We sell 1U network switches that also power devices over the data cable. Customers need to change a failed mains power supply without stopping the switch, so we want a plug-in AC power supply, two to a switch.

1. Output: at least 1,000 W continuous at 51 to 57 V DC. Two units share the load.
2. Mains: 115 to 240 V nominal, 50/60 Hz, at most 12 A at 115 V. Inlet IEC 60320 C16 at the front.
3. Full output must last 10 ms after the mains fails.
4. Bay: the section inside it is 82.55 x 40.1 mm, within 0.3. The mouth lies 260 mm ahead of the seated rear face. Nothing may stand more than 100 mm out of the mouth.
5. Host socket: takes a 1.6 mm card edge, 32 mm wide, centred 20 mm right of the centreline, underside 5 mm above the bay's floor. Its body enters 10 mm and fills the height from 2 to 11 mm above the bay's floor.
6. The bay's right wall has a retaining slot, 16 to 26 mm above the floor. Its front edge lies 255 mm ahead of the rear face. Engagement 2 to 3 mm.
7. Swapping by hand, without tools. Release force at most 25 N. The grip takes a 100 N pull and 60 N downward at its end; the inlet takes a 100 N push. A tug on the cord must not unplug it.
8. Air comes from the switch at up to 45 °C and leaves at the front, at most 20 K warmer.
9. Vent holes at most 5 mm across. Reinforced insulation between mains and output, to IEC 62368-1.
10. Lamps show mains present and output good.
11. Mass at most 1.5 kg.
12. 60,000 a year, at a factory cost below USD 95.

The designer's answer:

Positions: x forward from the panel's face, y right of the centreline, z up from the underside, in mm.

**1. What the brief comes to**
- I rate the unit at 1,100 W, a tenth above the need: 1,100 / 56 = 19.6 A.
- I allow 115 W of loss. At 115 V that draws 1,215 / 115 = 10.6 A.
- 115 W at a rise of 20 K needs 115 / (1.1 x 1,005 x 20) = 5.2 l/s of air.
- 60 N on the handle's end acts 81 mm ahead of the joint between nose and case. Over the 34 mm from the floor up to the upper tie, that is about 145 N.

**2. Energy stored at 390 V**
- A rectifier feeding capacitors directly has a power factor near 0.65. It would draw about 16 A at 115 V, over the limit. So a boost stage shapes the current and charges a 390 V bus, and a half bridge and transformer make 56 V.
- Storing the 11 J for 10 ms on the output would take 2 x 11 / (56² - 51²) = 41 mF. On the bus, two 270 uF cans 30 across and 25 tall do it: 0.5 x 540 uF x (390² - 290²) = 18.4 J, about 16 ms for 1,100 W and the losses after the bus.

**3. Fan beside the socket**
- The socket leaves the rear left free, and a 40 x 56 fan with two rotors fits there. At the front it would breathe air up to 20 K hotter and crowd out the lamps beside inlet and latch.
- A 40 fan in a 40.1 case leaves no room for sheet above or below it. Top and floor are cut away there, and the fan hangs on a rear grille.
- A baffle runs along the fan and across the board just ahead of the socket, and the floor film turns up under the board. Without them, air would run back to the intake.
- Air leaves through honeycombs in the panel and the nose's left side, about 1,250 mm² together. At 5.2 l/s that is 4 m/s, a few tens of pascals against the fan's 900.

**4. A nose ahead of the bay**
- The board is 304 long, so a panel flush with the bay's mouth, at 260, would not hold it. The panel stands 47 ahead of the mouth and the handle 41.2 further: 88.2 in all.
- Front, handle, inlet and lamps form one unit, wired on the bench. It goes on from the front because the latch passes through the panel.

**5. A case that opens to the left**
- The base is floor, right wall and part of the rear. The cover is top, left wall and grille.
- A U-shaped tray with a lid loses: the tabs for the top screws reach 8 over the board's edge, so the board can't drop straight in. Here it slides in from the left.
- Base and cover weigh roughly 0.48 kg in steel. Aluminium would save about 0.3 kg, but the mass limit doesn't need it and the cost aim favours steel.
- The base is 1.0 thick for its pressed-in standoffs, the cover 0.8. Thirteen identical M3 x 4 screws close the case.

**6. One strip as spring, arm and catch**
- A pivoted lever needs a pin and a spring as well. A riveted leaf of full-hard 301 stainless, 1.0 thick, does all three jobs and costs less.
- It bends near the rivets; two flanges stiffen the arm. The catch stands 2.4 out, its square face 255 ahead of the rear. A pull on the module presses the leaf against the wall and so can't release it.
- I estimate 7 to 9 N at the cap. Across the rivet hole: 9 x 163 / (17.9 x 1² / 6) = 490 MPa. The neck just behind the flanges, 11 wide, governs: 9 x 127 / (11 x 1² / 6) = 620 MPa, about two thirds of the strip's yield.
- The panel's slot stops the leaf after 5.3. A straight arm would sink the catch 5.3 x 74 / 126 = 3.1; with bowing I expect about 0.4 below flush.

**7. Handle, cord and plug**
- The flat handle lies below the inlet. It is 1.0 S355, because its lips alone would see about 280 MPa under 60 N, too much for mild sheet.
- A hook-and-loop strap, riveted to the bar ahead of the finger window, binds the cord where it leaves the plug, so a tug goes into the handle. It uses the latch's rivets.
- A sill from the panel is screwed to the floor under the inlet and takes the plug's push.

**8. Live sinks kept apart**
- One shared heat sink would need reinforced insulation under its devices. Two sinks, 29 apart, keep the mains side from the output side. Both are sawn from one aluminium profile.
- The primary sink is live. Film lines floor and cover, because its foot screws hang 1.6 above the floor and its top is 2.5 under the cover.

**9. Making 60,000 a year**
- Sheet pieces and leaf: progressive dies. At 40 strokes a minute the base takes 25 hours a year, which no cutting and folding line approaches. They ask for one thickness per piece, bend reliefs and extruded collars for threads.
- Cap: injection moulding, with draft and even walls.
- Films and pads: steel-rule dies, the films folded hot.
- Boards: etched, placed and soldered.
- Bought: fan, inlet, lamps, cord strap, semiconductors, wound parts, capacitors, fasteners.

**10. Order of assembly**
1. Press standoffs and earth stud into the base; rivet the latch; stick in lead clips and floor film.
2. Screw devices and sensors to the sinks; build and solder the board.
3. Slide the board in from the left; fit seven screws.
4. Press the nuts into the handle, weld it to the front and paint; fit inlet and lamps; rivet on the cord strap.
5. Push the nose on over the latch; screw it down; connect earth, mains and lamps.
6. Fit film, fan and baffle to the cover. Plug in the fan, slide the cover on and screw it.
7. Fit the hood, then push on the latch cap.

**11. Check against the brief**
- 1,000 W at 51 to 57 V, shared: designed for 1,100 W, drooping from 56.6 to 55.2 V; to be tested.
- 12 A at 115 V: 10.6 A calculated; to be tested. C16 inlet: met, but the IEC rating of a C16 is 10 A, so full load at 115 V relies on the 15 A North American rating of the one I buy.
- 10 ms: 16 nominal, about 13 with capacitors 20% low. With every tolerance against it I estimate 10.3, a thin margin; to be tested.
- Section in the bay: met, 82.55 x 40.1. Ahead of the panel the latch cap stands 0.5 beyond the right side.
- 100 mm out of the mouth: met, 88.2.
- Socket: met, board edge 32 x 1.6 at 5 above the underside.
- Slot engagement: not yet shown for every tolerance; nominally 2.4 with the unit against the bay's right wall. The 0.3 allowed on the section can become side play, which leaves 2.4 - 0.3 = 2.1; a catch 2.1 out would come down to 1.8, a miss. That leaves 0.1 for the catch's own bend, whose tolerance must be worked out before release. Lengthwise the catch's face and the slot's edge both lie at 255, so the face must move back by a play still to be set, or it may not snap in. The engagement with that play and the release are to be tested.
- Release at most 25 N: estimated 7 to 9; to be tested. No tools: met, a finger pushes the cap and a hand pulls the handle.
- 100 N pull: the bar ahead of the finger window sees about 27 MPa; whole path to be tested.
- 60 N down: calculated below yield in the handle; to be tested.
- 100 N on the inlet: about 0.1 mm of give estimated; to be tested. The 2.1 web between inlet and latch slot is the weak place.
- Cord tug: to be tested. Many 14 AWG cords are about 9 thick, too much for moulded hooks with 8 under them, which would also crowd a tall plug. The strap takes such cords: 16 - 4.8 = 11.2 lies free between its rivet heads. Of its 110, 16 lies between the rivets and about 56 goes up and round the cord, which leaves 38 to grip. Its hold, at the rivet holes too, is to be tested, and so is the room for the fingers: closed, it leaves 37 of the window's 59.5 clear.
- 20 K rise: to be tested.
- Vent holes: met, 4.1 across corners. The cover's slots, 2.4 wide, are backed by film, but for the last 1.1 at the right. The latch slot is no vent, but it leaves 5.3 open at rest and 6.3 while pressed. Whether the limit of 5 covers it is an open question to the buyer; if so, the slot needs a shield.
- Insulation: not shown. Creepage and clearance must be worked out on the board's tracks, which aren't in the model yet; then to be tested.
- Lamps: two are fitted; the circuits that light them for mains present and output good are still to be drawn and tested.
- Mass: met, 1.35 kg.
- USD 95: not costed. Steel sheet, the one-piece latch, one sink profile and one case screw serve it.
- Accepted: a plug in the inlet blocks part of the latch cap's travel, so the cord must come out first, and nothing is sealed against dust.

design.py (build123d, millimetres) builds the pieces and their assembly, and ends with product, the parts list, where each made piece names the folder of its shop programs. Its other words: bodies: what moves as one, the first standing still; joins: how the copies of a body hold; joints: a tree, each at 0 in the pose drawn; stops: copies that meet at the end of a range; cables: drawn only; order: each copy with the way it comes from, and how far; show: about six seconds of the product at work; part_of: the larger machine; limbs: a latch, tab or flap that bends as part of its piece; yearly: how many are made in a year; spec: the ratings, loads, sizes and flows of such a product; tools: tool points with their payload. Part 1 of 2:

FILE: design.py
"""Hot-swap 1100 W AC power supply for a 1U PoE switch. The inlet faces +x; its panel lies at x = 0."""
from math import cos, hypot, radians, sin, tan

from build123d import *


# Case: it slides into the switch maker's own bay
WIDTH, HEIGHT = 82.55, 40.1
SIDE = WIDTH / 2
REAR, NOSE, HOOD_EDGE, REACH = -307, -44, -1, 41.2
BASE_T, SKIN_T, FRONT_R = 1.0, 0.8, 0.4  # the front bends at FRONT_R, base, cover and hood at their thickness
UNDER = HEIGHT - SKIN_T  # underside of cover and hood
LIP_Y, TAB_Y, TAB_W, SCREW_Y = 37, 30.5, 12, 35  # lips and screw tabs
TOP_SCREWS, HOOD_SCREW_X, SIDE_SCREW = (-79, -278), -8.5, (-7.5, 27)
FLOOR_SCREWS, JOGGLE_ANGLE = (-85, -243), 25  # the floor steps up over the cover's flange
EAR_X, EAR_SCREW, LAP_X, LAP_L = -31.3, -37.5, NOSE - 2.2, 4  # the hood's ear under the floor, and the laps at the nose
FRONT_SCREWS = ((-10.5, -33.5), (-10.5, 33.5), (-37, 33.5))  # floor to the handle's feet
TIE_SCREW, TIE_W, GRILLE_SCREW = (-39.5, 34.2), 6, (8, 26)  # ties from the base to the nose and to the grille
THREAD, COLLAR_H, HEAD_D, HEAD_CONE, HEAD_HOLE = 3, 1.0, 5.5, 120, 3.6  # M3 in extruded collars, shallow countersunk heads
SLOT_ROWS, SLOT_W, SLOT_L, SLOT_PITCH, SIDE_SLOTS = (-55.3, -44.5), 2.4, 10, 16.3, (9, 29)
LAP_Z = (SIDE_SLOTS[0] + SLOT_L / 2, SIDE_SLOTS[1] - SLOT_L / 2)
HEX_AF, HEX_PITCH, HEX_Z, HEX_ROWS = 3.55, 4.4, 4.7, 8
ROW = HEX_PITCH * sin(radians(60))
FRONT_HEX_Y, SIDE_HEX_X = -38.4, -37.5
SOCKET_TOP = 12  # the host's card-edge socket enters under the rear wall

# Front, handle and cord strap
FLANGE_X, HANDLE_LIP, HEM_L = -15, 5, 3.5
LIPS = (2 * SKIN_T + BASE_T / 2 - SIDE, SIDE - SKIN_T - BASE_T / 2)  # they lie against the front's flange and cheek
FLOOR_SEAM, FOOT_Y, WELD_TOP, SILL_Y = -4.5, 29, 11.5, (8.2, 25)
WINDOW_X, WINDOW_Y = (8, 23), (-35.5, 24)
INLET_Y, INLET_Z, INLET_CUT, INLET_FLANGE = 18.1, 21.7, (27.4, 20), (31, 25)
LAMP_D, LAMP_HOLE, LAMP_L, LAMP_Z = 5.8, 5, 7, HEX_Z + 7 * ROW
LAMPS = [FRONT_HEX_Y + k * HEX_PITCH for k in (1.5, 6.5)]
CORNER_VENTS = [(37.4, 9.7), (37.4, LAMP_Z)]
STRAP_X, STRAP_Y, STRAP_L, STRAP_W, STRAP_T, STRAP_RIVET = 23.5, 20, 36, 12, 1.0, 8  # as thick as the leaf, for the same rivets
DRAFT = 1

# Latch
LEAF_T, LEAF_R, LEAF_W, LEAF_Z, ROOT_W, TONGUE_W = 1.0, 4, 14, 20.3, 21, 9
LEAF_Y = SIDE - BASE_T  # its outer face lies on the right wall
LEAF_END, LEAF_ROOT, LEAF_STEP, LEAF_TIP, RIVETS = -162, -126, 3, 21.8, (-146, -156)
RIB_X, RIB_H, BARB = (-108, -19), 6, 0.26
CATCH_X, CATCH_L, CATCH_W, CATCH_OUT, CATCH_ANGLE, CATCH_GAP = -52, 9, 7.3, 2.4, 35, 1.3  # its square face lies at CATCH_X
RIVET_D, RIVET_HOLE, RIVET_HEAD = 3, 3.1, 4.4
LATCH_SWING, PRELOAD = 2.43, 8  # free, the leaf stands PRELOAD degrees further out
SLOT_Y = LEAF_Y - LEAF_T + LEAF_ROOT * tan(radians(LATCH_SWING))  # the slot's edge stops the leaf
CAP_X, CAP_L, CAP_W, CAP_H, CAP_WALL, CAP_GRIP, CAP_SLOT = 9.5, 14.5, 8.4, 13.4, 1.5, 0.08, 9.6

# Fan: 40 mm frame, holes of 3.5 on a 32 square, for thread-forming screws of 4
FAN, FAN_L, FAN_HOLES, FAN_BORE, FAN_Y, FAN_Z = 40, 56, 32, 38.4, -20.1, HEIGHT / 2
FAN_X, FAN_HOLE, FAN_THREAD, FAN_BOSS = REAR + SKIN_T, 3.5, 4, 9
BAY_X, BAY_Y = FAN_X + FAN_L + 0.7, FAN_Y + FAN / 2 + 0.3  # corner of the fan's cut-out
FAN_SCREWS = [(FAN_Y + a * FAN_HOLES / 2, FAN_Z + b * FAN_HOLES / 2) for a in (-1, 1) for b in (-1, 1)]
ROTORS = (FAN_X + 14, FAN_X + FAN_L - 14)
BAFFLE_X, BAFFLE_T = -295.4, 0.8  # it shuts the case off just behind the host's socket

# Boards and what stands on them
BOARD_Z, BOARD_T, BOARD_Y, BOARD_X, NOTCH = 5, 1.6, 38.5, -2.5, (-41, 8)
DECK = BOARD_Z + BOARD_T
EDGE_Y, EDGE_W, EDGE_L, EDGE_PITCH, KEY_Y = 20, 32, 10, 2.54, 11.1  # the maker's own keyed card edge
POSTS = ((-22, -33), (-60.5, -2.5), (-66, 26.5), (-136, 5.5), (-169.5, 33), (-242, -6), (-287, 18))
POST_D, SCREW_HOLE, EARTH, EARTH_D = 4.2, 3.2, (-33, 23), 4
LINER_T, LINER_Y, PAD_T = 0.4, -28, 0.3
SINK_Y, SPINE, SINK_H, FIN_T, FIN_L, FIN_PITCH, FINS = -20, 7, 30.2, 1.2, 10.5, 4, 7
RELIEF, TAB_Z, SENSOR_Z = 1, 19.6, 13.6  # the relief keeps the foot 2.5 from live pads; TO-247 shoulders end 19.2 under the hole
FOOT_MID, TAP_DEPTH = -(SPINE + RELIEF) / 2, 7
SINKS = {"Primary": (-178, -70, (-160, -104)), "Secondary": (-243, -207, (-236, -214))}  # ends, foot screws
DEVICE_Y, DEVICE_T, LEG_Y = SINK_Y + PAD_T, 5, 2.4
DEVICES = {"D1": ("Bridge", -87), "Q1": ("MOSFET", -113), "D2": ("Boost diode", -131), "Q2": ("MOSFET", -149),
           "Q3": ("MOSFET", -167), "D5": ("Rectifier", -216), "D6": ("Rectifier", -234)}
SENSORS = {ref: ("Sink sensor", end, SINK_Y - SPINE / 2) for ref, (_, end, _) in zip(("RT2", "RT3"), SINKS.values())}
LARGE = {"L1": ("Filter choke", -21.5, -9), "L2": ("Filter choke", -37, -21), "L3": ("Boost choke", -86, 14), "F1": ("Fuse", -53, 12),
         "C6": ("Bulk capacitor", -120, 19.5), "C7": ("Bulk capacitor", -152.5, 19.5),
         "PS1": ("Transformer", -195, 18), "T2": ("Auxiliary transformer", -187, -11),
         "J1": ("Mains tab", -45.5, 12.5), "J2": ("Mains tab", -45.5, 24.5),
         "D10": ("Lamp socket", -246.3, 12.2), "D11": ("Lamp socket", -246.3, 19.4)}
CORES = {"Transformer": (24, 35, 28), "Auxiliary transformer": (9.6, 14.5, 15)}
BULK_D, BULK_H, BULK_PIN = 30, 25, 4  # 7 free over the vent
MAINS_TAB, MAINS_PLUG_Z, MAINS_GRIP = (0.8, 6.3, 11), (3, 19), 0.05
CARD_X, CARD_Y, CARD_L, CARD_H = -158, -2.5, 50, 28
HEADER_X, HEADER_Y, HEADER_Z, HEADER_PITCH = CARD_X + 3, CARD_Y - 4, 4, 2.54
HEADER_PINS = (0, 1, *range(4, 18))  # two pins are pulled for creepage
LEADS = {  # diameter and places, in the order of the pin numbers
    "Bridge": (1.2, [(x, LEG_Y) for x in (12.5, 2.5, -5, -12.5)]),
    "MOSFET": (1.2, [(x, LEG_Y) for x in (5.45, 0, -5.45)]),
    "Boost diode": (1.2, [(5.45, LEG_Y), (-5.45, LEG_Y)]),
    "Rectifier": (1.4, [(5.45, LEG_Y), (-5.45, LEG_Y)]),
    "Filter choke": (1.3, [(-5, -7), (5, -7), (5, 7), (-5, 7)]),
    "Fuse": (1.0, [(0, 13), (0, -13)]),
    "Boost choke": (1.5, [(9, -9), (-9, -9)]),
    "Bulk capacitor": (1.7, [(0, -5), (0, 5)]),
    "Transformer": (1.7, [(18, -12), (18, 6), *[(-18, y) for y in (-14, -5, 5, 14)]]),
    "Auxiliary transformer": (0.6, [*[(6.5, y) for y in (-6, -2, 3, 6)], (-12.5, 3), (-12.5, -3)]),  # secondary pins 7 from the core
    "Mains tab": (1.2, [(0, -2.5), (0, 2.5)]),
    "Lamp socket": (0.45, [(0, -1), (0, 1)]),
    "Sink sensor": (0.5, [(2, -1.25), (2, 1.25)]),
    "Header": (0.7, [(k * HEADER_PITCH, 0) for k in HEADER_PINS])}
LEAD_PLAY, LEAD_L = 0.3, BOARD_T + 1
SEATS = {**{ref: (kind, x, DEVICE_Y) for ref, (kind, x) in DEVICES.items()}, **SENSORS, **LARGE, "J3": ("Header", HEADER_X, HEADER_Y)}
FAN_PLUG, PLUG_H = (-255, 5.6), 6
CLIPS, CLIP_L, LAMP_LEAD = range(-212, -50, 52), 8, 2.4  # the lamps' leads run along the right wall, above the latch
LEAD_Y, LEAD_Z = LEAF_Y - 1 - LAMP_LEAD / 2, 34.2

MIN, MAX, MID = Align.MIN, Align.MAX, Align.CENTER
ON = (MID, MID, MIN)


def face_at(point, normal):
    return Plane(point, z_dir=normal).location


# Where countersunk screws sit: the middle of the head's top, facing out
UP, DOWN, LEFT, RIGHT, BACK, AHEAD = (0, 0, 1), (0, 0, -1), (0, -1, 0), (0, 1, 0), (-1, 0, 0), (1, 0, 0)
TOP_SEATS = [face_at((x, SCREW_Y, HEIGHT), UP) for x in TOP_SCREWS]
FLOOR_SEATS = [face_at((x, -SCREW_Y, 0), DOWN) for x in FLOOR_SCREWS]
FRONT_SEATS = [face_at((x, y, 0), DOWN) for x, y in FRONT_SCREWS]
HOOD_SEATS = [face_at((HOOD_SCREW_X, SCREW_Y, HEIGHT), UP), face_at((SIDE_SCREW[0], -SIDE, SIDE_SCREW[1]), LEFT)]
FAN_SEATS = [face_at((REAR, y, z), BACK) for y, z in FAN_SCREWS]
GRILLE_SEATS = [face_at((REAR, *GRILLE_SCREW), BACK)]
EAR_SEATS = [face_at((EAR_SCREW, -SCREW_Y, 0), DOWN)]
SILL_SEATS = [face_at((FRONT_SCREWS[0][0], INLET_Y, 0), DOWN)]
TIE_SEATS = [face_at((TIE_SCREW[0], SIDE, TIE_SCREW[1]), RIGHT)]
RIVET_SEATS = [face_at((x, SIDE, LEAF_Z), RIGHT) for x in RIVETS]
STRAP_SEATS = [face_at((STRAP_X + STRAP_W / 2, STRAP_Y + s * STRAP_RIVET, 0), DOWN) for s in (-1, 1)]


def block(xs, ys, zs, mode=Mode.ADD):
    """A box between two values on each axis."""
    add(Solid.make_box(*[abs(b - a) for a, b in (xs, ys, zs)], Plane((min(xs), min(ys), min(zs)))), mode=mode)


def bent(plane, middle, t, r, ends):
    """A strip of sheet: its middle line on the plane, inside radius r, between two ends along the normal."""
    points = [Vector(p) for p in middle]
    sides = [Vector(0, 0, 1).cross(b - a).normalized() for a, b in zip(points, points[1:])]
    corners = [(p, (a + b) * (t / 2 / (1 + a.dot(b))), a.cross(b).Z) for p, a, b in zip(points, sides[:1] + sides, sides + sides[-1:])]
    with BuildPart() as strip:
        with BuildSketch(plane.offset(min(ends))) as section:
            Polygon(*[p - mitre for p, mitre, _ in corners], *[p + mitre for p, mitre, _ in corners[::-1]], align=None)
            for p, mitre, turn in corners[1:-1]:
                for s in (1, -1):
                    fillet(section.vertices().sort_by_distance(p + mitre * s)[0], r if s * turn > 0 else r + t)
        extrude(amount=max(ends) - min(ends))
    add(strip.part)


def countersink(seats, t, d=HEAD_D, hole=HEAD_HOLE, cone=HEAD_CONE):
    with Locations(*seats):
        CounterSinkHole(hole / 2, d / 2, depth=t, counter_sink_angle=cone)


def collar(seats, depth, t):
    """Extruded, tapped holes in a sheet that lies so deep under each screw's head."""
    with Locations(*[seat * Pos(0, 0, -depth) for seat in seats]):
        Cylinder((THREAD + t) / 2, t + COLLAR_H, align=(MID, MID, MAX))
        Cylinder(THREAD / 2, t + COLLAR_H, align=(MID, MID, MAX), mode=Mode.SUBTRACT)


def hexagons(centres):
    with Locations(*centres):
        RegularPolygon(HEX_AF / 2, 6, major_radius=False, rotation=30)


def comb(u, v, columns, rows):
    return [(u + (k + i % 2 / 2) * HEX_PITCH, v + i * ROW) for i in rows for k in columns]


def joggle(rise):
    return rise / tan(radians(JOGGLE_ANGLE))


def make_base():
    t, wall, step = BASE_T, SIDE - BASE_T / 2, 0.5 - TAB_Y
    with BuildPart() as base:
        bent(Plane.YZ, [(BAY_Y, t / 2), (wall, t / 2), (wall, UNDER - t / 2), (LIP_Y, UNDER - t / 2)], t, t, (REAR + 3.5, NOSE))
        bent(Plane.YZ, [(BAY_Y, t / 2), (step + joggle(SKIN_T), t / 2), (step, SKIN_T + t / 2), (2 * SKIN_T - SIDE, SKIN_T + t / 2)],
             t, t, (BAY_X, EAR_X))
        block((REAR, NOSE + 1.5), (BAY_Y, SIDE - 3), (0, t))
        block((NOSE + 1.5, FLOOR_SEAM - 0.2), (step + 3, SIDE - SKIN_T - 0.1), (0, t))
        block((EAR_X + 1.5, FLOOR_SEAM - 0.2), (SKIN_T + 0.1 - SIDE, 0), (0, t))
        # Rear wall beside the fan
        bent(Plane.XY, [(REAR + 3.5, wall), (REAR + t / 2, wall), (REAR + t / 2, BAY_Y)], t, t, (SOCKET_TOP, UNDER - 3))
        block((REAR, REAR + t), (BAY_Y, SIDE - 3), (SOCKET_TOP, UNDER))
        with Locations((REAR, BAY_Y, GRILLE_SCREW[1])):
            Box(2 * t, 7, TAB_W + 1, mode=Mode.SUBTRACT)
        for x in TOP_SCREWS:
            block((x - TAB_W / 2, x + TAB_W / 2), (TAB_Y, LIP_Y), (UNDER - t, UNDER))
        # A short tongue with a lead-in lies inside the front's cheek, so that the nose can't hinge down
        (x, z), inner = TIE_SCREW, wall - SKIN_T
        block((LAP_X - 1, NOSE), (LIP_Y, SIDE), (z - TIE_W / 2 - 1.5 * t, UNDER), Mode.SUBTRACT)
        bent(Plane.XY, [(LAP_X - 2, wall), (LAP_X, wall), (LAP_X + joggle(SKIN_T), inner), (x + 4, inner), (x + 4 + joggle(t), inner - t)],
             t, t, (z - TIE_W / 2, z + TIE_W / 2))
        collar(TOP_SEATS + FLOOR_SEATS + EAR_SEATS + TIE_SEATS, SKIN_T, t)
        countersink(FRONT_SEATS + SILL_SEATS + GRILLE_SEATS, t)
        countersink(RIVET_SEATS, t, RIVET_HEAD, RIVET_HOLE, 90)
        with Locations(*POSTS):
            Hole(POST_D / 2, t)
        with Locations(EARTH):
            Hole(EARTH_D / 2, t)
        with Locations((CATCH_X - CATCH_L / 2, wall, LEAF_Z)):  # window for the catch
            Box(CATCH_L + 1.6, t, CATCH_W + 1, mode=Mode.SUBTRACT)
    return base.part


def shield_slots():
    """Two rows of slots over top and left wall; the second row straddles the seam."""
    with BuildSketch(Plane.XY.offset(HEIGHT)) as top:
        with Locations(*[(x, 0) for x in SLOT_ROWS]), GridLocations(0, SLOT_PITCH, 1, 5):
            RectangleRounded(SLOT_W, SLOT_L, 0.4)
    with BuildSketch(Plane.XZ.offset(SIDE)) as left:
        with Locations(*[(x, z) for x in SLOT_ROWS for z in SIDE_SLOTS]):
            RectangleRounded(SLOT_W, SLOT_L, 0.4)
    for slots in (top, left):
        extrude(slots.sketch, amount=-SKIN_T, mode=Mode.SUBTRACT)


def make_cover():
    t = SKIN_T
    wall, top = t / 2 - SIDE, HEIGHT - t / 2
    with BuildPart() as cover:
        bent(Plane.YZ, [(SIDE, top), (wall, top), (wall, t / 2), (-TAB_Y, t / 2)], t, t, (BAY_X, NOSE))
        block((REAR + 0.5, BAY_X), (BAY_Y, SIDE), (UNDER, HEIGHT))
        # The left wall runs on past the fan and turns in as its grille
        bent(Plane.XY, [(BAY_X, wall), (REAR + t / 2, wall), (REAR + t / 2, BAY_Y - 0.3)], t, t, (0, HEIGHT - 0.3))
        block((BAY_X - 8, BAY_X), (-SIDE, 0), (HEIGHT - 2.8, HEIGHT), Mode.SUBTRACT)
        block((BAY_X - 1.2, BAY_X), (-SIDE, 0), (0, 2.2), Mode.SUBTRACT)  # bend relief
        (y, z), outer, inner = GRILLE_SCREW, REAR + t / 2, REAR + BASE_T + t / 2  # the grille's tab lies inside the rear wall
        bent(Plane.XY, [(outer, BAY_Y - 1), (outer, BAY_Y + 0.4), (inner, BAY_Y + 0.4 + joggle(BASE_T)), (inner, y + 4.5)], t, t, (z - TAB_W / 2, z + TAB_W / 2))
        collar(GRILLE_SEATS, BASE_T, t)
        countersink(TOP_SEATS + FLOOR_SEATS, t)
        countersink(FAN_SEATS, t, hole=FAN_THREAD + 0.2)
        shield_slots()
        # Between the slots a tongue runs on inside the hood and backs its wall
        block((LAP_X - 0.7, NOSE), (-SIDE, 0), (LAP_Z[0] - 1.5 * t, LAP_Z[1] + 1.5 * t), Mode.SUBTRACT)
        bent(Plane.XY, [(LAP_X - 2, wall), (LAP_X, wall), (LAP_X + joggle(t), wall + t), (NOSE + LAP_L, wall + t)], t, t, LAP_Z)
        with BuildSketch(Plane.YZ.offset(REAR)):
            hexagons([(FAN_Y + u, FAN_Z + v) for u, v in comb(0, 0, range(-4, 5), range(-4, 5)) if hypot(u, v) < 17 and abs(u) < 16])
        extrude(amount=t, mode=Mode.SUBTRACT)
    return cover.part


def make_hood():
    t, wall = SKIN_T, SKIN_T / 2 - SIDE
    with BuildPart() as hood:
        bent(Plane.YZ, [(SIDE, HEIGHT - t / 2), (wall, HEIGHT - t / 2), (wall, 0)], t, t, (NOSE, HOOD_EDGE))
        block((NOSE, EAR_X + t), (-SIDE, 0), (0, 2 * t + 0.2), Mode.SUBTRACT)  # bend relief
        bent(Plane.YZ, [(wall, 5), (wall, t / 2), (-TAB_Y, t / 2)], t, t, (NOSE, EAR_X))
        countersink(HOOD_SEATS + EAR_SEATS, t)
        shield_slots()
        with BuildSketch(Plane.XZ.offset(SIDE)):
            hexagons(comb(SIDE_HEX_X, HEX_Z, range(5), range(HEX_ROWS))[:-1])
        extrude(amount=-t, mode=Mode.SUBTRACT)
    return hood.part


def make_front():
    """Panel, right cheek, left and top flanges and sill, from one blank; its lower corners are notched for the handle's lips."""
    t, r = SKIN_T, FRONT_R
    panel, cheek, left, top, sill = -t / 2, SIDE - t / 2, 1.5 * t - SIDE, UNDER - t / 2, BASE_T + 0.1
    with BuildPart() as front:
        bent(Plane.XY, [(FLANGE_X, left), (panel, left), (panel, cheek), (NOSE, cheek)], t, r, (HANDLE_LIP + 0.3, UNDER - 2.2))
        bent(Plane.ZX, [(top, FLANGE_X + 2), (top, panel), (10, panel)], t, r, (left + 0.9, -left - 0.9))
        bent(Plane.YZ, [(cheek, 10), (cheek, top), (LIP_Y, top)], t, r, (NOSE, FLANGE_X))
        block((-t, 0), (LIPS[0] + BASE_T / 2 + 0.15, LIPS[1] - BASE_T / 2 - 0.15), (sill, 10))
        block((FLANGE_X, -2), (left - t / 2, left + t / 2), (sill, 10))
        block((NOSE, -2), (SIDE - t, SIDE), (0, 10))
        # Under the inlet a sill is screwed to the floor and takes the plug's push
        block((-t, 0), (SILL_Y[0] - 1.5 * t, SILL_Y[1] + 1.5 * t), (0, sill + t + r + 0.2), Mode.SUBTRACT)
        bent(Plane.ZX, [(5, panel), (BASE_T + t / 2, panel), (BASE_T + t / 2, FLANGE_X)], t, r, SILL_Y)
        collar(SILL_SEATS, BASE_T, t)
        collar(HOOD_SEATS, t, t)
        countersink(TIE_SEATS, t)
        # Honeycomb, cut short at the left and round the lamps
        with BuildSketch(Plane.YZ):
            hexagons(comb(FRONT_HEX_Y, HEX_Z, range(18), [0]) + comb(FRONT_HEX_Y, HEX_Z, range(9), range(1, HEX_ROWS)) + CORNER_VENTS)
            with Locations((FRONT_HEX_Y + 0.8, 0)):
                Rectangle(5, HEIGHT, align=(MAX, MIN), mode=Mode.SUBTRACT)
            with Locations((SILL_Y[0], 0)):  # their lowest tips keep off the sill's bend
                Rectangle(SILL_Y[1] - SILL_Y[0], sill + 2 * t + r, align=(MIN, MIN), mode=Mode.SUBTRACT)
            with Locations(*[(y, LAMP_Z) for y in LAMPS]):
                Circle(LAMP_D / 2 + 1, mode=Mode.SUBTRACT)
                Circle(LAMP_HOLE / 2)
            with Locations((INLET_Y, INLET_Z)):
                RectangleRounded(*INLET_CUT, 0.5)
        extrude(amount=-t, mode=Mode.SUBTRACT)
        block((-3, 0), (SLOT_Y, SIDE), (LEAF_Z - LEAF_W / 2 - 0.3, LEAF_Z + LEAF_W / 2 + 0.3), Mode.SUBTRACT)
    return front.part

def make_handle():
    """A tray with two lips, a hemmed front edge and a finger window. The lips run on behind the panel as arms with feet."""
    t, r = BASE_T, 0.8 * BASE_T  # a tighter hem would crack
    nose, flat = REACH - r - t, (LIPS[0] + 2 * t, LIPS[1] - 2 * t)
    with BuildPart() as handle:
        bent(Plane.YZ, [(LIPS[0], HANDLE_LIP), (LIPS[0], t / 2), (LIPS[1], t / 2), (LIPS[1], HANDLE_LIP)], t, t, (FLOOR_SEAM, REACH - 2.8))
        for y in LIPS:
            block((REACH - 4, REACH), (y - t / 2, y + t / 2), (2.4, HANDLE_LIP))
        fillet(handle.edges().filter_by(Axis.Y).group_by(Axis.X)[-1].group_by(Axis.Z)[-1], 2)
        with BuildSketch(Plane.ZX.offset(flat[0])):
            with BuildLine():
                Line((t / 2, nose), (t / 2, nose - 2))
                turn = TangentArc((t / 2, nose), (1.5 * t + 2 * r, nose), tangent=(0, 1))
                Line(turn @ 1, turn @ 1 - (0, HEM_L))
            trace(line_width=t)
        extrude(amount=flat[1] - flat[0])
        with BuildSketch():
            with Locations((WINDOW_X[0], WINDOW_Y[0])):
                RectangleRounded(WINDOW_X[1] - WINDOW_X[0], WINDOW_Y[1] - WINDOW_Y[0], 2, align=(MIN, MIN))
        extrude(amount=t, mode=Mode.SUBTRACT)
        countersink(STRAP_SEATS, t, RIVET_HEAD, RIVET_HOLE, 90)
        for y, toe, end in zip(LIPS, (-FOOT_Y, FOOT_Y), (FLANGE_X, NOSE + 2.5)):
            block((FLANGE_X, -1.4), (y - t / 2, y + t / 2), (3.4, WELD_TOP))
            bent(Plane.YZ, [(y, WELD_TOP - 2.5), (y, 1.5 * t), (toe, 1.5 * t)], t, t, (end, FLOOR_SEAM - 1.5))
        with Locations(*[(x, y, 2 * t) for x, y in FRONT_SCREWS]):
            Hole(POST_D / 2, t)
    return handle.part


def make_latch():
    """A leaf that bends at its root; two flanges keep the arm straight, and a tab stands out edgewise as the catch."""
    t, middle, a = LEAF_T, LEAF_Y - LEAF_T / 2, radians(CATCH_ANGLE)
    low, high = LEAF_Z - (ROOT_W - t) / 2, LEAF_Z + (ROOT_W - t) / 2
    length = (SIDE + CATCH_OUT - middle - t / 2 * cos(a)) / sin(a)
    with BuildPart() as latch:
        with BuildSketch(Plane.XZ.offset(-LEAF_Y)) as web:
            for start, end, wide in ((LEAF_END, RIB_X[0] - 2, ROOT_W), (LEAF_END, RIB_X[1] + 2, ROOT_W - 2 * (LEAF_R + t)), (RIB_X[1] + 2, LEAF_STEP, LEAF_W), (LEAF_STEP, LEAF_TIP, TONGUE_W)):
                with Locations((start, LEAF_Z)):
                    Rectangle(end - start, wide, align=(MIN, MID))
            with Locations((LEAF_STEP, LEAF_Z + LEAF_W / 2)):  # its upper edge runs on to the cap
                Rectangle(CAP_X - LEAF_STEP, LEAF_W / 2, align=(MIN, MAX))
            fillet(web.vertices(), 0.45)
            with Locations((CAP_X + CAP_SLOT + 0.2, LEAF_Z)):  # two barbs catch in the cap's last pocket
                edge = TONGUE_W / 2
                Polygon((0, -edge - BARB), (0.4, -edge - BARB), (2, -edge), (2, edge), (0.4, edge + BARB), (0, edge + BARB), align=None)
            with Locations(*[(x, LEAF_Z) for x in RIVETS]):
                Circle(RIVET_HOLE / 2, mode=Mode.SUBTRACT)
        extrude(amount=t)
        bent(Plane.YZ, [(LEAF_Y - RIB_H, low), (middle, low), (middle, high), (LEAF_Y - RIB_H, high)], t, LEAF_R, RIB_X)
        # The tab is bent about x, so its front edge is a square face; its rear edge is cut to a ramp
        root, tangent = LEAF_Z - 2.4, (LEAF_R + t / 2) * tan(a / 2)
        with Locations((CATCH_X - CATCH_L / 2, middle, LEAF_Z)):
            Box(CATCH_L + 2 * CATCH_GAP, t, CATCH_W + 1.5 * CATCH_GAP, mode=Mode.SUBTRACT)
        bent(Plane.YZ, [(middle, root - 2.5), (middle, root), (middle + length * sin(a), root + length * cos(a))], t, LEAF_R, (CATCH_X - CATCH_L, CATCH_X))
        with BuildSketch(Plane((CATCH_X, middle, root), x_dir=AHEAD, z_dir=(0, -cos(a), sin(a)))):
            Polygon((-CATCH_L, tangent + 0.3), (-1.5, length), (-CATCH_L, length), align=None)
        extrude(amount=t / 2, both=True, mode=Mode.SUBTRACT)
    return latch.part


def cap_pockets():
    with BuildPart() as pockets:
        for x, w, floor in ((1.2, 2.2, 2 * CAP_WALL + LEAF_T), (4.4, 4.2, 2 * CAP_WALL + LEAF_T), (CAP_SLOT, 3.6, CAP_WALL)):
            with BuildSketch():
                with Locations((x, 0)):
                    RectangleRounded(w, CAP_H - 2.6, 0.4, align=(MIN, MID))
            extrude(amount=CAP_W - floor, taper=DRAFT)
    return pockets.part


def make_latch_cap():
    """Its cored face lies on z = 0 and looks toward the inlet; the leaf enters at x = 0."""
    with BuildPart() as cap:
        with BuildSketch():
            RectangleRounded(CAP_L, CAP_H, 0.8, align=(MIN, MID))
        extrude(amount=CAP_W, taper=DRAFT)
        fillet(cap.edges().group_by(Axis.Z)[-1], 0.6)
        add(cap_pockets(), mode=Mode.SUBTRACT)
        with Locations((0, 0, CAP_W - CAP_WALL)):
            Box(CAP_SLOT + 0.2, TONGUE_W - CAP_GRIP, LEAF_T, align=(MIN, MID, MAX), mode=Mode.SUBTRACT)
    return cap.part


def make_floor_liner():
    """Film under the board; its rear end turns up and shuts the gap there against the fan's air."""
    t, rear, front = LINER_T, BAY_X + 4, FLOOR_SEAM - 0.5
    with BuildPart() as liner:
        with BuildSketch(Plane.XY.offset(BASE_T)):
            Polygon((rear, LINER_Y), (front, LINER_Y), (front, NOTCH[1]), NOTCH, (NOTCH[0], FOOT_Y - 0.5), (NOSE - 1, FOOT_Y - 0.5),
                    (NOSE - 1, BOARD_Y), (rear, BOARD_Y), align=None)
        extrude(amount=t)
        bent(Plane.ZX, [(BOARD_Z - 0.2, BAFFLE_X), (BASE_T + t / 2, BAFFLE_X), (BASE_T + t / 2, rear)], t, SKIN_T, (BAY_Y + 1, BOARD_Y))
        with Locations(*[(x, y, BASE_T + t) for x, y in POSTS[1:]]):
            Hole(POST_D / 2 + 0.2, t)
    return liner.part


def make_cover_liner():
    """Black film inside the cover; it backs the slots."""
    t = LINER_T
    wall, top = SKIN_T + t / 2 - SIDE, UNDER - t / 2
    with BuildPart() as liner:
        bent(Plane.YZ, [(LIP_Y - 0.5, top), (wall, top), (wall, SKIN_T + BASE_T + 0.2)], t, SKIN_T, (BAY_X + 4, NOSE + 2))
        block((LAP_X - 1, NOSE + 2), (-SIDE, 0), (LAP_Z[0] - 0.2, LAP_Z[1] + 0.2), Mode.SUBTRACT)
        with Locations((TOP_SCREWS[0], SCREW_Y, top)):
            Box(TAB_W + 2, 10, t, mode=Mode.SUBTRACT)
    return liner.part


def make_baffle():
    """Stiff black film along the fan and across the board, so that no air runs back to the intake."""
    t, outlet, top = BAFFLE_T, FAN_X + FAN_L, UNDER - 0.2
    side = FAN_Y + FAN / 2 + t / 2
    with BuildPart() as baffle:
        bent(Plane.XY, [(outlet, side), (BAFFLE_X, side), (BAFFLE_X, LEAF_Y - 0.3)], t, t, (DECK + 0.3, top))
        block((BAFFLE_X + 2, outlet), (side - t / 2, side + t / 2), (BASE_T + 0.2, DECK + 1))
        block((REAR, outlet), (LIP_Y - 0.4, SIDE), (top - 2, top), Mode.SUBTRACT)
        with Locations((outlet, side, FAN_Z)):  # the fan's leads
            Box(14, t, 3, align=(MAX, MID, MID), mode=Mode.SUBTRACT)
    return baffle.part


def holes_for(kind):
    d, places = LEADS[kind]
    with Locations(*places):
        Circle((d + LEAD_PLAY) / 2, mode=Mode.SUBTRACT)


def board_outline():
    neck, low, high = BAY_Y + 1.5, EDGE_Y - EDGE_W / 2, EDGE_Y + EDGE_W / 2
    edge, root = REAR + 0.3, REAR + EDGE_L
    return [(FLANGE_X - 4, -BOARD_Y), (FLANGE_X - 1, 1.5 - BOARD_Y), (BOARD_X, 1.5 - BOARD_Y), (BOARD_X, NOTCH[1]), NOTCH,
            (NOTCH[0], BOARD_Y), (root, BOARD_Y), (root, high), (edge, high),
            (edge, KEY_Y + 0.8), (root, KEY_Y + 0.8), (root, KEY_Y - 0.8), (edge, KEY_Y - 0.8), (edge, low), (root, low), (root, neck),
            (BAY_X + 3, neck), (BAY_X + 3, -BOARD_Y)]


FEET = [(x, SINK_Y + FOOT_MID) for *_, feet in SINKS.values() for x in feet]


def make_main_board():
    with BuildPart() as board:
        with BuildSketch() as laminate:
            Polygon(*board_outline(), align=None)
            fillet(laminate.vertices(), 0.7)
            with Locations(*POSTS, *FEET):
                Circle(SCREW_HOLE / 2, mode=Mode.SUBTRACT)
            for kind, x, y in SEATS.values():
                with Locations((x, y)):
                    holes_for(kind)
        extrude(amount=BOARD_T)
    return board.part


def make_control_card():
    with BuildPart() as card:
        with BuildSketch():
            Rectangle(CARD_L, CARD_H, align=(MIN, MIN))
            with Locations((HEADER_X - CARD_X, HEADER_Z)):
                holes_for("Header")
        extrude(amount=BOARD_T)
    return card.part


def devices_on(sink):
    return [x for _, x in DEVICES.values() if SINKS[sink][0] < x < SINKS[sink][1]]


def sink_section():
    """A spine with fins to the left and one that reaches over the devices; its face lies on y = 0."""
    with BuildSketch() as section:
        Polygon((-SPINE, 0), (-RELIEF, 0), (-RELIEF, 2), (0, 2 + RELIEF), (0, SINK_H), (-SPINE, SINK_H), align=None)
        with Locations(*[(0, SINK_H - k * FIN_PITCH) for k in range(FINS)]):
            Rectangle(SPINE + FIN_L, FIN_T, align=(MAX, MAX))
        with Locations((0, SINK_H)):
            Rectangle(FIN_L, FIN_T, align=(MIN, MAX))
        fillet(section.vertices(), 0.5)
    return section.sketch


def make_sink(name):
    start, end, feet = SINKS[name]
    with BuildPart() as sink:
        extrude(Plane.YZ.offset(start) * sink_section(), amount=end - start)
        with Locations(*[face_at((x, 0, TAB_Z), RIGHT) for x in devices_on(name)]):
            Hole(THREAD / 2, SPINE + 1.5)
        with Locations(*[face_at((x, FOOT_MID, 0), DOWN) for x in feet], face_at((end, -SPINE / 2, SENSOR_Z), AHEAD)):
            Hole(THREAD / 2, TAP_DEPTH)
    return sink.part


def make_pad(name):
    start, end, _ = SINKS[name]
    with BuildPart() as pad:
        with BuildSketch():
            with Locations((start, 0.5)):
                RectangleRounded(end - start, SINK_H - 2.4, 1, align=(MIN, MIN))
            with Locations(*[(x, TAB_Z) for x in devices_on(name)]):
                Circle(SCREW_HOLE / 2, mode=Mode.SUBTRACT)
        extrude(amount=PAD_T)
    return pad.part


def make_primary_sink():
    return make_sink("Primary")


def make_secondary_sink():
    return make_sink("Secondary")


def make_primary_pad():
    return make_pad("Primary")


def make_secondary_pad():
    return make_pad("Secondary")


# Bought parts

def leads(kind, up=2, down=LEAD_L):
    d, places = LEADS[kind]
    with Locations(*[(x, y, -down) for x, y in places]):
        Cylinder(d / 2, down + up, align=ON)


def make_device(kind):
    """TO-247 and GBJ packages, their backs on y = 0."""
    wide, tall, above = (30, 20, 8.5) if kind == "Bridge" else (16, 21, 6.2)
    with BuildPart() as device:
        block((-wide / 2, wide / 2), (0, DEVICE_T), (TAB_Z + above - tall, TAB_Z + above))
        with Locations(face_at((0, DEVICE_T, TAB_Z), RIGHT)):
            Hole(SCREW_HOLE / 2, DEVICE_T)
        leads(kind, TAB_Z + above - tall + 1)
    return device.part


def wound_ring(outer, inner, wide, turns):
    with BuildPart() as ring:
        with BuildSketch(Plane.XZ):
            with Locations(((outer + inner) / 4, 0)):
                RectangleRounded((outer - inner) / 2 - 2, wide - 2, 1.5)
        revolve()
        with BuildSketch(Plane.XZ, mode=Mode.PRIVATE) as turn:
            with Locations(((outer + inner) / 4, 0)):
                RectangleRounded((outer - inner) / 2, wide, 2.5)
        with PolarLocations(0, turns):
            add(extrude(turn.sketch, amount=0.6, both=True, mode=Mode.PRIVATE))
    return ring.part


def make_filter_choke():
    with BuildPart() as choke:
        Box(13, 18, 3.2, align=ON)
        add(wound_ring(25, 10, 13, 20).moved(Location((0, 0, 14), (0, 90, 0))))
        leads("Filter choke")
    return choke.part


def make_boost_choke():
    with BuildPart() as choke:
        Cylinder(15, 2, align=ON)
        add(wound_ring(32, 11, 24, 24).moved(Pos(0, 0, 13.5)))
        leads("Boost choke")
    return choke.part


def make_fuse():
    with BuildPart() as fuse:
        with Locations((0, 0, 2.7)):
            Cylinder(2.7, 21, rotation=(90, 0, 0))
            Cylinder(0.5, 26, rotation=(90, 0, 0))
        leads("Fuse", 3.3)
    return fuse.part


def make_bulk_capacitor():
    with BuildPart() as can:
        Cylinder(BULK_D / 2, BULK_H, align=ON)
        fillet(can.edges().filter_by(GeomType.CIRCLE), 1)
        leads("Bulk capacitor", down=BULK_PIN)
    return can.part


def make_transformer(kind):
    """Core over a wound bobbin on a pinned base."""
    (long, wide, tall), (d, pins) = CORES[kind], LEADS[kind]
    with BuildPart() as transformer:
        block((min(pins)[0] - d / 2 - 1, max(pins)[0] + d / 2 + 1), (-wide / 2, wide / 2), (0, 3))
        Box(long, wide, tall, align=ON)
        with Locations((0, 0, 0.2 * tall)):
            Cylinder(wide / 2 - 1, 0.62 * tall, align=ON)
        leads(kind)
    return transformer.part


def make_sink_sensor():
    """A thermistor in a ring lug, which lies on x = 0."""
    with BuildPart() as sensor:
        block((0, 0.5), (-2, 2), (4, SENSOR_Z))
        block((0, 3), (-2, 2), (4, SENSOR_Z - 4))
        with Locations(face_at((0, 0, SENSOR_Z), AHEAD)):
            Cylinder(3, 0.5, align=ON)
            Hole(SCREW_HOLE / 2)
        leads("Sink sensor", 5)
    return sensor.part


def make_mains_tab():
    with BuildPart() as tab:
        Box(*MAINS_TAB, align=ON)
        leads("Mains tab")
    return tab.part


def make_mains_plug():
    with BuildPart() as plug:
        block((-2.2, 2.2), (-4.5, 4.5), MAINS_PLUG_Z)
        Box(MAINS_TAB[0] - MAINS_GRIP, *MAINS_TAB[1:], align=ON, mode=Mode.SUBTRACT)
    return plug.part


def make_lamp_socket():
    with BuildPart() as socket:
        Box(4.5, 5.9, PLUG_H, align=ON)
        leads("Lamp socket")
    return socket.part


def make_cord_strap():
    """Closed flat, its ends overlapping on top; its seat lies on z = 0, its rear edge on x = 0."""
    t, w = STRAP_T, STRAP_L / 2
    with BuildPart() as strap:
        bent(Plane.YZ, [(3 - w, 4), (w, 4), (w, t / 2), (-w, t / 2), (-w, 5.2), (w, 5.2)], t, t, (0, STRAP_W))
        with Locations(*[(STRAP_W / 2, s * STRAP_RIVET, t) for s in (-1, 1)]):
            Hole(RIVET_HOLE / 2, t)
    return strap.part


def make_lead_clip():
    """Its back lies on y = 0; two leads snap in through the slit."""
    with BuildPart() as clip:
        with BuildSketch(Plane.YZ):
            RectangleRounded(LAMP_LEAD + 1.8, 2 * LAMP_LEAD + 1.2, 0.5, align=(MAX, MID))
            with Locations((-1, 0)):
                RectangleRounded(LAMP_LEAD, 2 * LAMP_LEAD, 1, align=(MAX, MID), mode=Mode.SUBTRACT)
                Rectangle(2 * LAMP_LEAD, 1.6, align=(MAX, MID), mode=Mode.SUBTRACT)
        extrude(amount=CLIP_L / 2, both=True)
    return clip.part


def make_header():
    d, places = LEADS["Header"]
    face = CARD_Y - HEADER_Y
    with BuildPart() as header:
        block((-HEADER_PITCH / 2, places[-1][0] + HEADER_PITCH / 2), (face - 2.5, face), (HEADER_Z - 1.25, HEADER_Z + 1.25))
        leads("Header", HEADER_Z + d / 2)
        with Locations(*[face_at((x, 0, HEADER_Z), RIGHT) for x, _ in places]):
            Box(0.49, 0.49, face + LEAD_L, align=ON)
    return header.part


def make_fan():
    """Its axis is z, from the intake."""
    with BuildPart() as fan:
        with BuildSketch():
            RectangleRounded(FAN, FAN, 2)
        extrude(amount=FAN_L)
        chamfer(fan.edges().group_by(Axis.Z)[0], 0.4)
        with BuildSketch(Plane.XY.offset(4.5)):
            Rectangle(FAN, FAN)
            Circle(20.9, mode=Mode.SUBTRACT)
        extrude(amount=FAN_L - 9, mode=Mode.SUBTRACT)
        Cylinder(FAN_BORE / 2, FAN_L, align=ON, mode=Mode.SUBTRACT)
        with GridLocations(FAN_HOLES, FAN_HOLES, 2, 2):
            Cylinder(3.3, FAN_BOSS, align=ON)
            Cylinder(FAN_HOLE / 2, FAN_L, align=ON, mode=Mode.SUBTRACT)
        with Locations((0, 0, FAN_L / 2)):
            Cylinder(10, 7)
            Cylinder(1.5, FAN_L - 14)
            Box(FAN_BORE + 0.5, 1.2, 7)
            Box(1.2, FAN_BORE + 0.5, 7)
    return fan.part


def make_rotor(hand):
    with BuildPart() as rotor:
        with PolarLocations(14, 5):
            Box(11, 20, 0.9, rotation=(hand * 55, 0, 0))
        Cylinder(FAN_BORE / 2 - 0.5, 20, mode=Mode.INTERSECT)
        Cylinder(10, 20)
        Cylinder(1.55, 20, mode=Mode.SUBTRACT)
    return rotor.part


RECESS, RECESS_DEPTH, BEZEL, INLET_L = (24.25, 16.3), 18, 2.5, 17.5  # IEC 60320 C16
PINS = [(-7, -2, 0), (7, -2, 0), (0, 2, 3)]  # IEC 60320: 2 x 4, 14 apart, earth 4 off and 3 longer
PIN_L, PIN_TAIL = 12, 8.5


def make_inlet():
    """Its flange bears on z = 0; y is up."""
    floor = BEZEL - RECESS_DEPTH
    with BuildPart() as inlet:
        with BuildSketch():
            RectangleRounded(*INLET_FLANGE, 2)
        extrude(amount=BEZEL)
        fillet(inlet.edges().group_by(Axis.Z)[-1], 0.8)
        with BuildSketch():
            RectangleRounded(INLET_CUT[0] - 0.2, INLET_CUT[1] - 0.2, 1)
        extrude(amount=-INLET_L)
        with BuildSketch(Plane.YZ):  # snap barbs behind the panel
            Polygon((9, -SKIN_T), (INLET_CUT[1] / 2 + 0.4, -SKIN_T), (9, -9), align=None)
            mirror(about=Plane.YZ)
        extrude(amount=3, both=True)
        with BuildSketch(Plane.XY.offset(floor)) as recess:
            Rectangle(*RECESS)
            chamfer(recess.vertices().group_by(Axis.Y)[-1], 4.6)
            fillet(recess.vertices(), 1.5)
            with Locations((0, -RECESS[1] / 2)):  # key ridge
                SlotOverall(8, 3.2, rotation=90, mode=Mode.SUBTRACT)
        extrude(amount=RECESS_DEPTH, mode=Mode.SUBTRACT)
        with Locations(*[(u, v, floor) for u, v, _ in PINS]):
            Box(2, 4, 6, mode=Mode.SUBTRACT)
    return inlet.part


def make_inlet_pin():
    with BuildPart() as pin:
        block((-1, 1), (-2, 2), (-PIN_TAIL, PIN_L))
        chamfer(pin.edges().group_by(Axis.Z)[-1], 0.5)
    return pin.part

def make_lamp():
    with BuildPart() as lamp:
        Cylinder(LAMP_D / 2, 0.7, align=ON)
        with Locations((0, 0, 0.2)):
            Sphere(1.5)
        Cylinder(LAMP_HOLE / 2 - 0.05, LAMP_L, align=(MID, MID, MAX))
        with Locations((0, 0, -SKIN_T)):  # snap collar
            Cone(LAMP_HOLE / 2 - 0.1, LAMP_HOLE / 2 + 0.3, 3, align=(MID, MID, MAX))
    return lamp.part


def make_flat_screw(d, length):
    """A chassis screw with a shallow countersunk head, its top on z = 0."""
    with BuildPart() as screw:
        Cone(d / 2, HEAD_D / 2, (HEAD_D - d) / 2 / tan(radians(HEAD_CONE / 2)), align=(MID, MID, MAX))
        Cylinder(d / 2, length, align=(MID, MID, MAX))
        with BuildSketch(Plane.XZ, Plane.YZ):
            Polygon((-1.5, 0), (0, -1.7), (1.5, 0), align=None)
        extrude(amount=0.3, both=True, mode=Mode.SUBTRACT)
    return screw.part


def make_pan_screw(length):
    with BuildPart() as screw:
        Cylinder(2.8, 2.4, align=ON)
        fillet(screw.edges().group_by(Axis.Z)[-1], 1.2)
        with Locations((0, 0, 2.4)):
            Box(3, 0.6, 3, mode=Mode.SUBTRACT)
            Box(0.6, 3, 3, mode=Mode.SUBTRACT)
        Cylinder(THREAD / 2, length, align=(MID, MID, MAX))
    return screw.part


def make_rivet():
    with BuildPart() as rivet:
        Cone(RIVET_HOLE / 2, RIVET_HEAD / 2, (RIVET_HEAD - RIVET_HOLE) / 2, align=(MID, MID, MAX))
        Cylinder(RIVET_D / 2, BASE_T + LEAF_T, align=(MID, MID, MAX))
        with Locations((0, 0, -BASE_T - LEAF_T)):
            Cylinder(2.4, 1.2, align=(MID, MID, MAX))
    return rivet.part


def make_round(outer, bore, tall):  # standoff, stud and washer, without clinch heads and teeth
    with BuildPart() as piece:
        Cylinder(outer / 2, tall, align=ON)
        if bore:
            Hole(bore / 2)
    return piece.part


def make_lug():
    with BuildPart() as lug:
        Cylinder(4, 0.8, align=ON)
        block((0, 8), (-1.5, 1.5), (0, 0.8))
        with Locations(face_at((7, 0, 1.8), (1, 0, 0))):
            Cylinder(1.8, 5, align=ON)
        Cylinder(4.3 / 2, 2, mode=Mode.SUBTRACT)
    return lug.part


def make_nut():
    with BuildPart() as nut:
        with BuildSketch():
            RegularPolygon(3.5, 6, major_radius=False)
            Circle(EARTH_D / 2, mode=Mode.SUBTRACT)
        extrude(amount=3.2)
    return nut.part


def make_clinch_nut():
    with BuildPart() as nut:
        Cylinder(6.3 / 2, 1.5, align=ON)
        Cylinder(POST_D / 2, 0.9, align=(MID, MID, MAX))
        Hole(THREAD / 2)
    return nut.part


def seats_of(kind):
    return [Pos(x, y, DECK) for name, x, y in SEATS.values() if name == kind]

if __name__ == "__main__":
    case_screw, fan_screw, clinch_nut = make_flat_screw(THREAD, 4), make_flat_screw(FAN_THREAD, 10), make_clinch_nut()
    board_screw, device_screw = make_pan_screw(6), make_pan_screw(10)
    standoff, rivet, lamp, pin = make_round(POST_D, THREAD, BOARD_Z), make_rivet(), make_lamp(), make_inlet_pin()
    mosfet, rectifier, choke, bulk = make_device("MOSFET"), make_device("Rectifier"), make_filter_choke(), make_bulk_capacitor()
    sensor, tab, plug, socket, clip = make_sink_sensor(), make_mains_tab(), make_mains_plug(), make_lamp_socket(), make_lead_clip()
    ahead, upright = Plane.YZ.location, Rot(90, 0, 0)
    inlet_seat = Pos(0, INLET_Y, INLET_Z) * ahead
    assembly = Compound(children=[
        Location() * make_base(),  # Base-1
        Location() * make_cover(),  # Cover-1
        Location() * make_hood(),  # Hood-1
        Location() * make_front(),  # Front-1
        Location() * make_handle(),  # Handle-1
        Location() * make_latch(),  # Latch-1
        Location((CAP_X, LEAF_Y + CAP_WALL - CAP_W, LEAF_Z), (-90, 0, 0)) * make_latch_cap(),  # Latch cap-1
        Location() * make_floor_liner(),  # Floor liner-1
        Location() * make_cover_liner(),  # Cover liner-1
        Location() * make_baffle(),  # Baffle-1
        Pos(0, 0, BOARD_Z) * make_main_board(),  # Main board-1
        Pos(CARD_X, CARD_Y + BOARD_T, DECK) * upright * make_control_card(),  # Control card-1
        Pos(0, SINK_Y, DECK) * make_primary_sink(),  # Primary sink-1
        Pos(0, SINK_Y, DECK) * make_secondary_sink(),  # Secondary sink-1
        Pos(0, DEVICE_Y, DECK) * upright * make_primary_pad(),  # Primary pad-1
        Pos(0, DEVICE_Y, DECK) * upright * make_secondary_pad(),  # Secondary pad-1
        seats_of("Bridge")[0] * make_device("Bridge"),  # Bridge-1
        *[seat * mosfet for seat in seats_of("MOSFET")],  # MOSFET
        seats_of("Boost diode")[0] * make_device("Boost diode"),  # Boost diode-1
        *[seat * rectifier for seat in seats_of("Rectifier")],  # Rectifier
        *[seat * choke for seat in seats_of("Filter choke")],  # Filter choke
        seats_of("Boost choke")[0] * make_boost_choke(),  # Boost choke-1
        seats_of("Fuse")[0] * make_fuse(),  # Fuse-1
        *[seat * bulk for seat in seats_of("Bulk capacitor")],  # Bulk capacitor
        seats_of("Transformer")[0] * make_transformer("Transformer"),  # Transformer-1
        seats_of("Auxiliary transformer")[0] * make_transformer("Auxiliary transformer"),  # Auxiliary transformer-1
        seats_of("Header")[0] * make_header(),  # Header-1
        *[seat * sensor for seat in seats_of("Sink sensor")],  # Sink sensor
        *[seat * tab for seat in seats_of("Mains tab")],  # Mains tab
        *[seat * plug for seat in seats_of("Mains tab")],  # Mains plug
        *[seat * socket for seat in seats_of("Lamp socket")],  # Lamp socket
        *[Pos(x, LEAF_Y, LEAD_Z) * clip for x in CLIPS],  # Lead clip
        Pos(STRAP_X, STRAP_Y, BASE_T) * make_cord_strap(),  # Cord strap-1
        Pos(FAN_X, FAN_Y, FAN_Z) * ahead * make_fan(),  # Fan-1
        Pos(ROTORS[0], FAN_Y, FAN_Z) * ahead * make_rotor(1),  # First rotor-1
        Pos(ROTORS[1], FAN_Y, FAN_Z) * ahead * make_rotor(-1),  # Second rotor-1
        inlet_seat * make_inlet(),  # Inlet-1
        *[inlet_seat * Pos(u, v, BEZEL - RECESS_DEPTH + longer) * pin for u, v, longer in PINS],  # Inlet pin
        *[Pos(0, y, LAMP_Z) * ahead * lamp for y in LAMPS],  # Lamp
        *[seat * case_screw for seat in TOP_SEATS + FLOOR_SEATS + FRONT_SEATS + HOOD_SEATS + GRILLE_SEATS + EAR_SEATS + SILL_SEATS + TIE_SEATS],  # Case screw
        *[Pos(x, y, 2 * BASE_T) * clinch_nut for x, y in FRONT_SCREWS],  # Clinch nut
        *[seat * fan_screw for seat in FAN_SEATS],  # Fan screw
        *[seat * rivet for seat in RIVET_SEATS + STRAP_SEATS],  # Rivet
        *[Pos(x, y) * standoff for x, y in POSTS],  # Standoff
        *[Pos(x, y, DECK) * board_screw for x, y in POSTS],  # Board screw
        *[face_at((x, y, BOARD_Z), DOWN) * board_screw for x, y in FEET],  # Sink screw
        *[face_at((x + 0.5, y, DECK + SENSOR_Z), AHEAD) * board_screw for _, x, y in SENSORS.values()],  # Sensor screw
        *[face_at((x, DEVICE_Y + DEVICE_T, DECK + TAB_Z), RIGHT) * device_screw for _, x in DEVICES.values()],  # Device screw
        Pos(*EARTH) * make_round(EARTH_D, 0, 8),  # Earth stud-1
        Pos(*EARTH, BASE_T) * make_round(8, 4.3, 0.5),  # Toothed washer-1
        Pos(*EARTH, BASE_T + 0.5) * make_lug(),  # Earth lug-1
        Pos(*EARTH, BASE_T + 1.3) * make_nut(),  # Earth nut-1
    ])


def copies(name, first, last):
    return [f"{name}-{k}" for k in range(first, last + 1)]


def made(name, material, finish, **more):
    return {name: {"folder": name.lower().replace(" ", "_"), "material": material, "finish": finish, **more}}


def bought(name, finish, grams, **more):
    return {"bought": name, "finish": finish, "grams": grams, **more}


def shank(d, pitch, length):
    return [{"male": True, "d": d, "pitch": pitch, "from": [0, 0, -0.8], "to": [0, 0, -length]}]


def wire(d, colour, *points):
    return {"d": d, "finish": f"{colour} plastic", "through": [["case", list(p), list(way)] for p, way in points]}


def put(pieces, way, travel):
    return {"put": pieces, "from": list(way), "travel": travel}


BLACK = "#3a3a3f paint"
FAN_NAME = "counter-rotating fan 40 x 56 48 V 18 W 30 CFM 900 Pa"  # for 36 to 60 V; it runs on the 56 V output
INLET_NAME = "IEC 60320 C16 snap-in inlet 250 V 15 A"
TAILS = [(BEZEL - RECESS_DEPTH + longer - PIN_TAIL, INLET_Y + u, INLET_Z + v) for u, v, longer in PINS]
PRIMARY = ["Bridge-1", "Boost diode-1", *copies("MOSFET", 1, 3)]
SECONDARY = copies("Rectifier", 1, 2)
HEAVY = ["Fuse-1", *copies("Filter choke", 1, 2), "Boost choke-1", *copies("Bulk capacitor", 1, 2), "Transformer-1", "Auxiliary transformer-1"]
TABS, PUSH_ONS, SOCKETS = copies("Mains tab", 1, 2), copies("Mains plug", 1, 2), copies("Lamp socket", 1, 2)

product = {
    "name": "Hot-swap 1100 W AC power supply for a PoE switch",
    "yearly": 60000,
    "part_of": "network switch",
    "pieces": {
        **made("Base", "galvanised steel DX51D", "zinc steel"),
        **made("Cover", "galvanised steel DX51D", "zinc steel"),
        **made("Hood", "steel DC01", BLACK),
        **made("Front", "steel DC01", BLACK),
        **made("Handle", "structural steel S355", BLACK),
        **made("Latch", "stainless spring steel 301", "blackened steel"),  # full hard
        **made("Latch cap", "PC-ABS V0", "#2e2c30 plastic"),
        **made("Floor liner", "PC V0", "black plastic"),
        **made("Cover liner", "PC V0", "black plastic"),
        **made("Baffle", "PC V0", "black plastic"),
        **made("Main board", "FR4", "green plastic"),
        **made("Control card", "FR4", "green plastic"),
        **made("Primary sink", "aluminium 6063-T6", "aluminium"),
        **made("Secondary sink", "aluminium 6063-T6", "aluminium"),
        **made("Primary pad", "silicone", "grey rubber"),  # both pads are ceramic-filled silicone on glass cloth
        **made("Secondary pad", "silicone", "grey rubber"),
        "Bridge": bought("bridge rectifier GBJ 25 A 800 V, loss 18 W", "black plastic", 7),
        "MOSFET": bought("MOSFET TO-247 900 V 65 mOhm, loss 7 W", "black plastic", 6),
        "Boost diode": bought("SiC diode TO-247 650 V 20 A, loss 5 W", "black plastic", 6),
        "Rectifier": bought("Schottky diode TO-247 200 V 40 A, loss 8 W", "black plastic", 6),
        "Filter choke": bought("common-mode choke 1.5 mH 14 A, loss 2 W", "copper", 28),
        "Boost choke": bought("PFC ring choke 300 uH 14 A, loss 8 W", "copper", 95),
        "Fuse": bought("ceramic fuse 5 x 20 with leads, T 16 A 250 V", "white plastic", 2, material="ceramic"),
        "Bulk capacitor": bought("snap-in electrolytic capacitor 30 x 25, 270 uF 450 V, short pins 4 mm", "#3b2a22 plastic", 27),
        # Its windings lie side by side, so that their leakage is the resonant choke: 109 kHz with 141 nF, 0.16 T on 200 mm2
        "Transformer": bought("LLC transformer 14 : 4 + 4, leakage 15 uH, magnetising 75 uH, 1200 VA, loss 9 W, reinforced insulation", "#d9b62c plastic", 150),
        "Auxiliary transformer": bought("flyback transformer EE16 6 VA on an extended bobbin, loss 0.3 W, reinforced insulation", "#d9b62c plastic", 8),
        "Header": bought("right-angle pin header 1 x 18, 2.54 mm", "black plastic", 1),
        "Sink sensor": bought("NTC thermistor 100k B4000 in an insulated ring lug M3", "tin", 0.5),
        "Mains tab": bought("quick-connect tab 6.3 x 0.8 for boards, 20 A", "tin", 0.6, material="brass C260"),
        "Mains plug": bought("insulated quick-connect receptacle 6.3, 20 A", "white plastic", 1, material="PA6 V0"),
        "Lamp socket": bought("wire-to-board header JST PH, 2 ways", "white plastic", 0.1, material="PA6 V0"),
        "Lead clip": bought("self-adhesive cable clip for two leads of 2.4", "white plastic", 0.2, material="PA6 V0"),
        "Cord strap": bought("two-sided hook-and-loop strap 12 x 110, punched for two rivets", "black plastic", 1),
        "Fan": bought(FAN_NAME, "#2b292c plastic", 70, material="PBT-GF30 V0"),
        "First rotor": bought(FAN_NAME, "black plastic", 12),
        "Second rotor": bought(FAN_NAME, "black plastic", 12),
        "Inlet": bought(INLET_NAME, "#2c2b30 plastic", 7, material="PA6-GF30 V0"),
        "Inlet pin": bought(INLET_NAME, "nickel", 1.3, material="brass C260"),
        "Lamp": bought("green LED 3 mm 2.1 V 20 mA, potted in a snap-in holder, with a plug on a lead double-insulated against mains", "#56625c plastic", 0.5, material="PC V0"),
        "Case screw": bought("chassis screw M3x4, countersunk 120 degrees, serrated under the head", "nickel", 0.3, material="cold-heading steel C10C", threads=shank(THREAD, 0.5, 4)),
        "Fan screw": bought("thread-forming fan screw 4 x 10, countersunk 120 degrees", "nickel", 0.8, material="cold-heading steel C10C", threads=shank(FAN_THREAD, -1.4, 10)),
        "Rivet": bought("small-head countersunk rivet 3 x 5", "zinc steel", 0.3, material="cold-heading steel C10C", set=True),
        "Standoff": {"bought": "STANDOFF M3x5"},
        "Clinch nut": {"bought": "CLINCH M3"},
        "Board screw": {"bought": "ISO7045 M3x6"},  # pan-head screws go in with thread lock
        "Sink screw": {"bought": "ISO7045 M3x6"},
        "Sensor screw": {"bought": "ISO7045 M3x6"},
        "Device screw": {"bought": "ISO7045 M3x10"},
        "Earth stud": {"bought": "STUD M4x8"},
        "Toothed washer": bought("toothed washer DIN 6798 M4", "zinc steel", 0.1, material="spring steel"),
        "Earth lug": bought("ring lug M4, 1.5 mm2", "tin", 0.6, material="copper"),
        "Earth nut": {"bought": "ISO4032 M4"},
    },
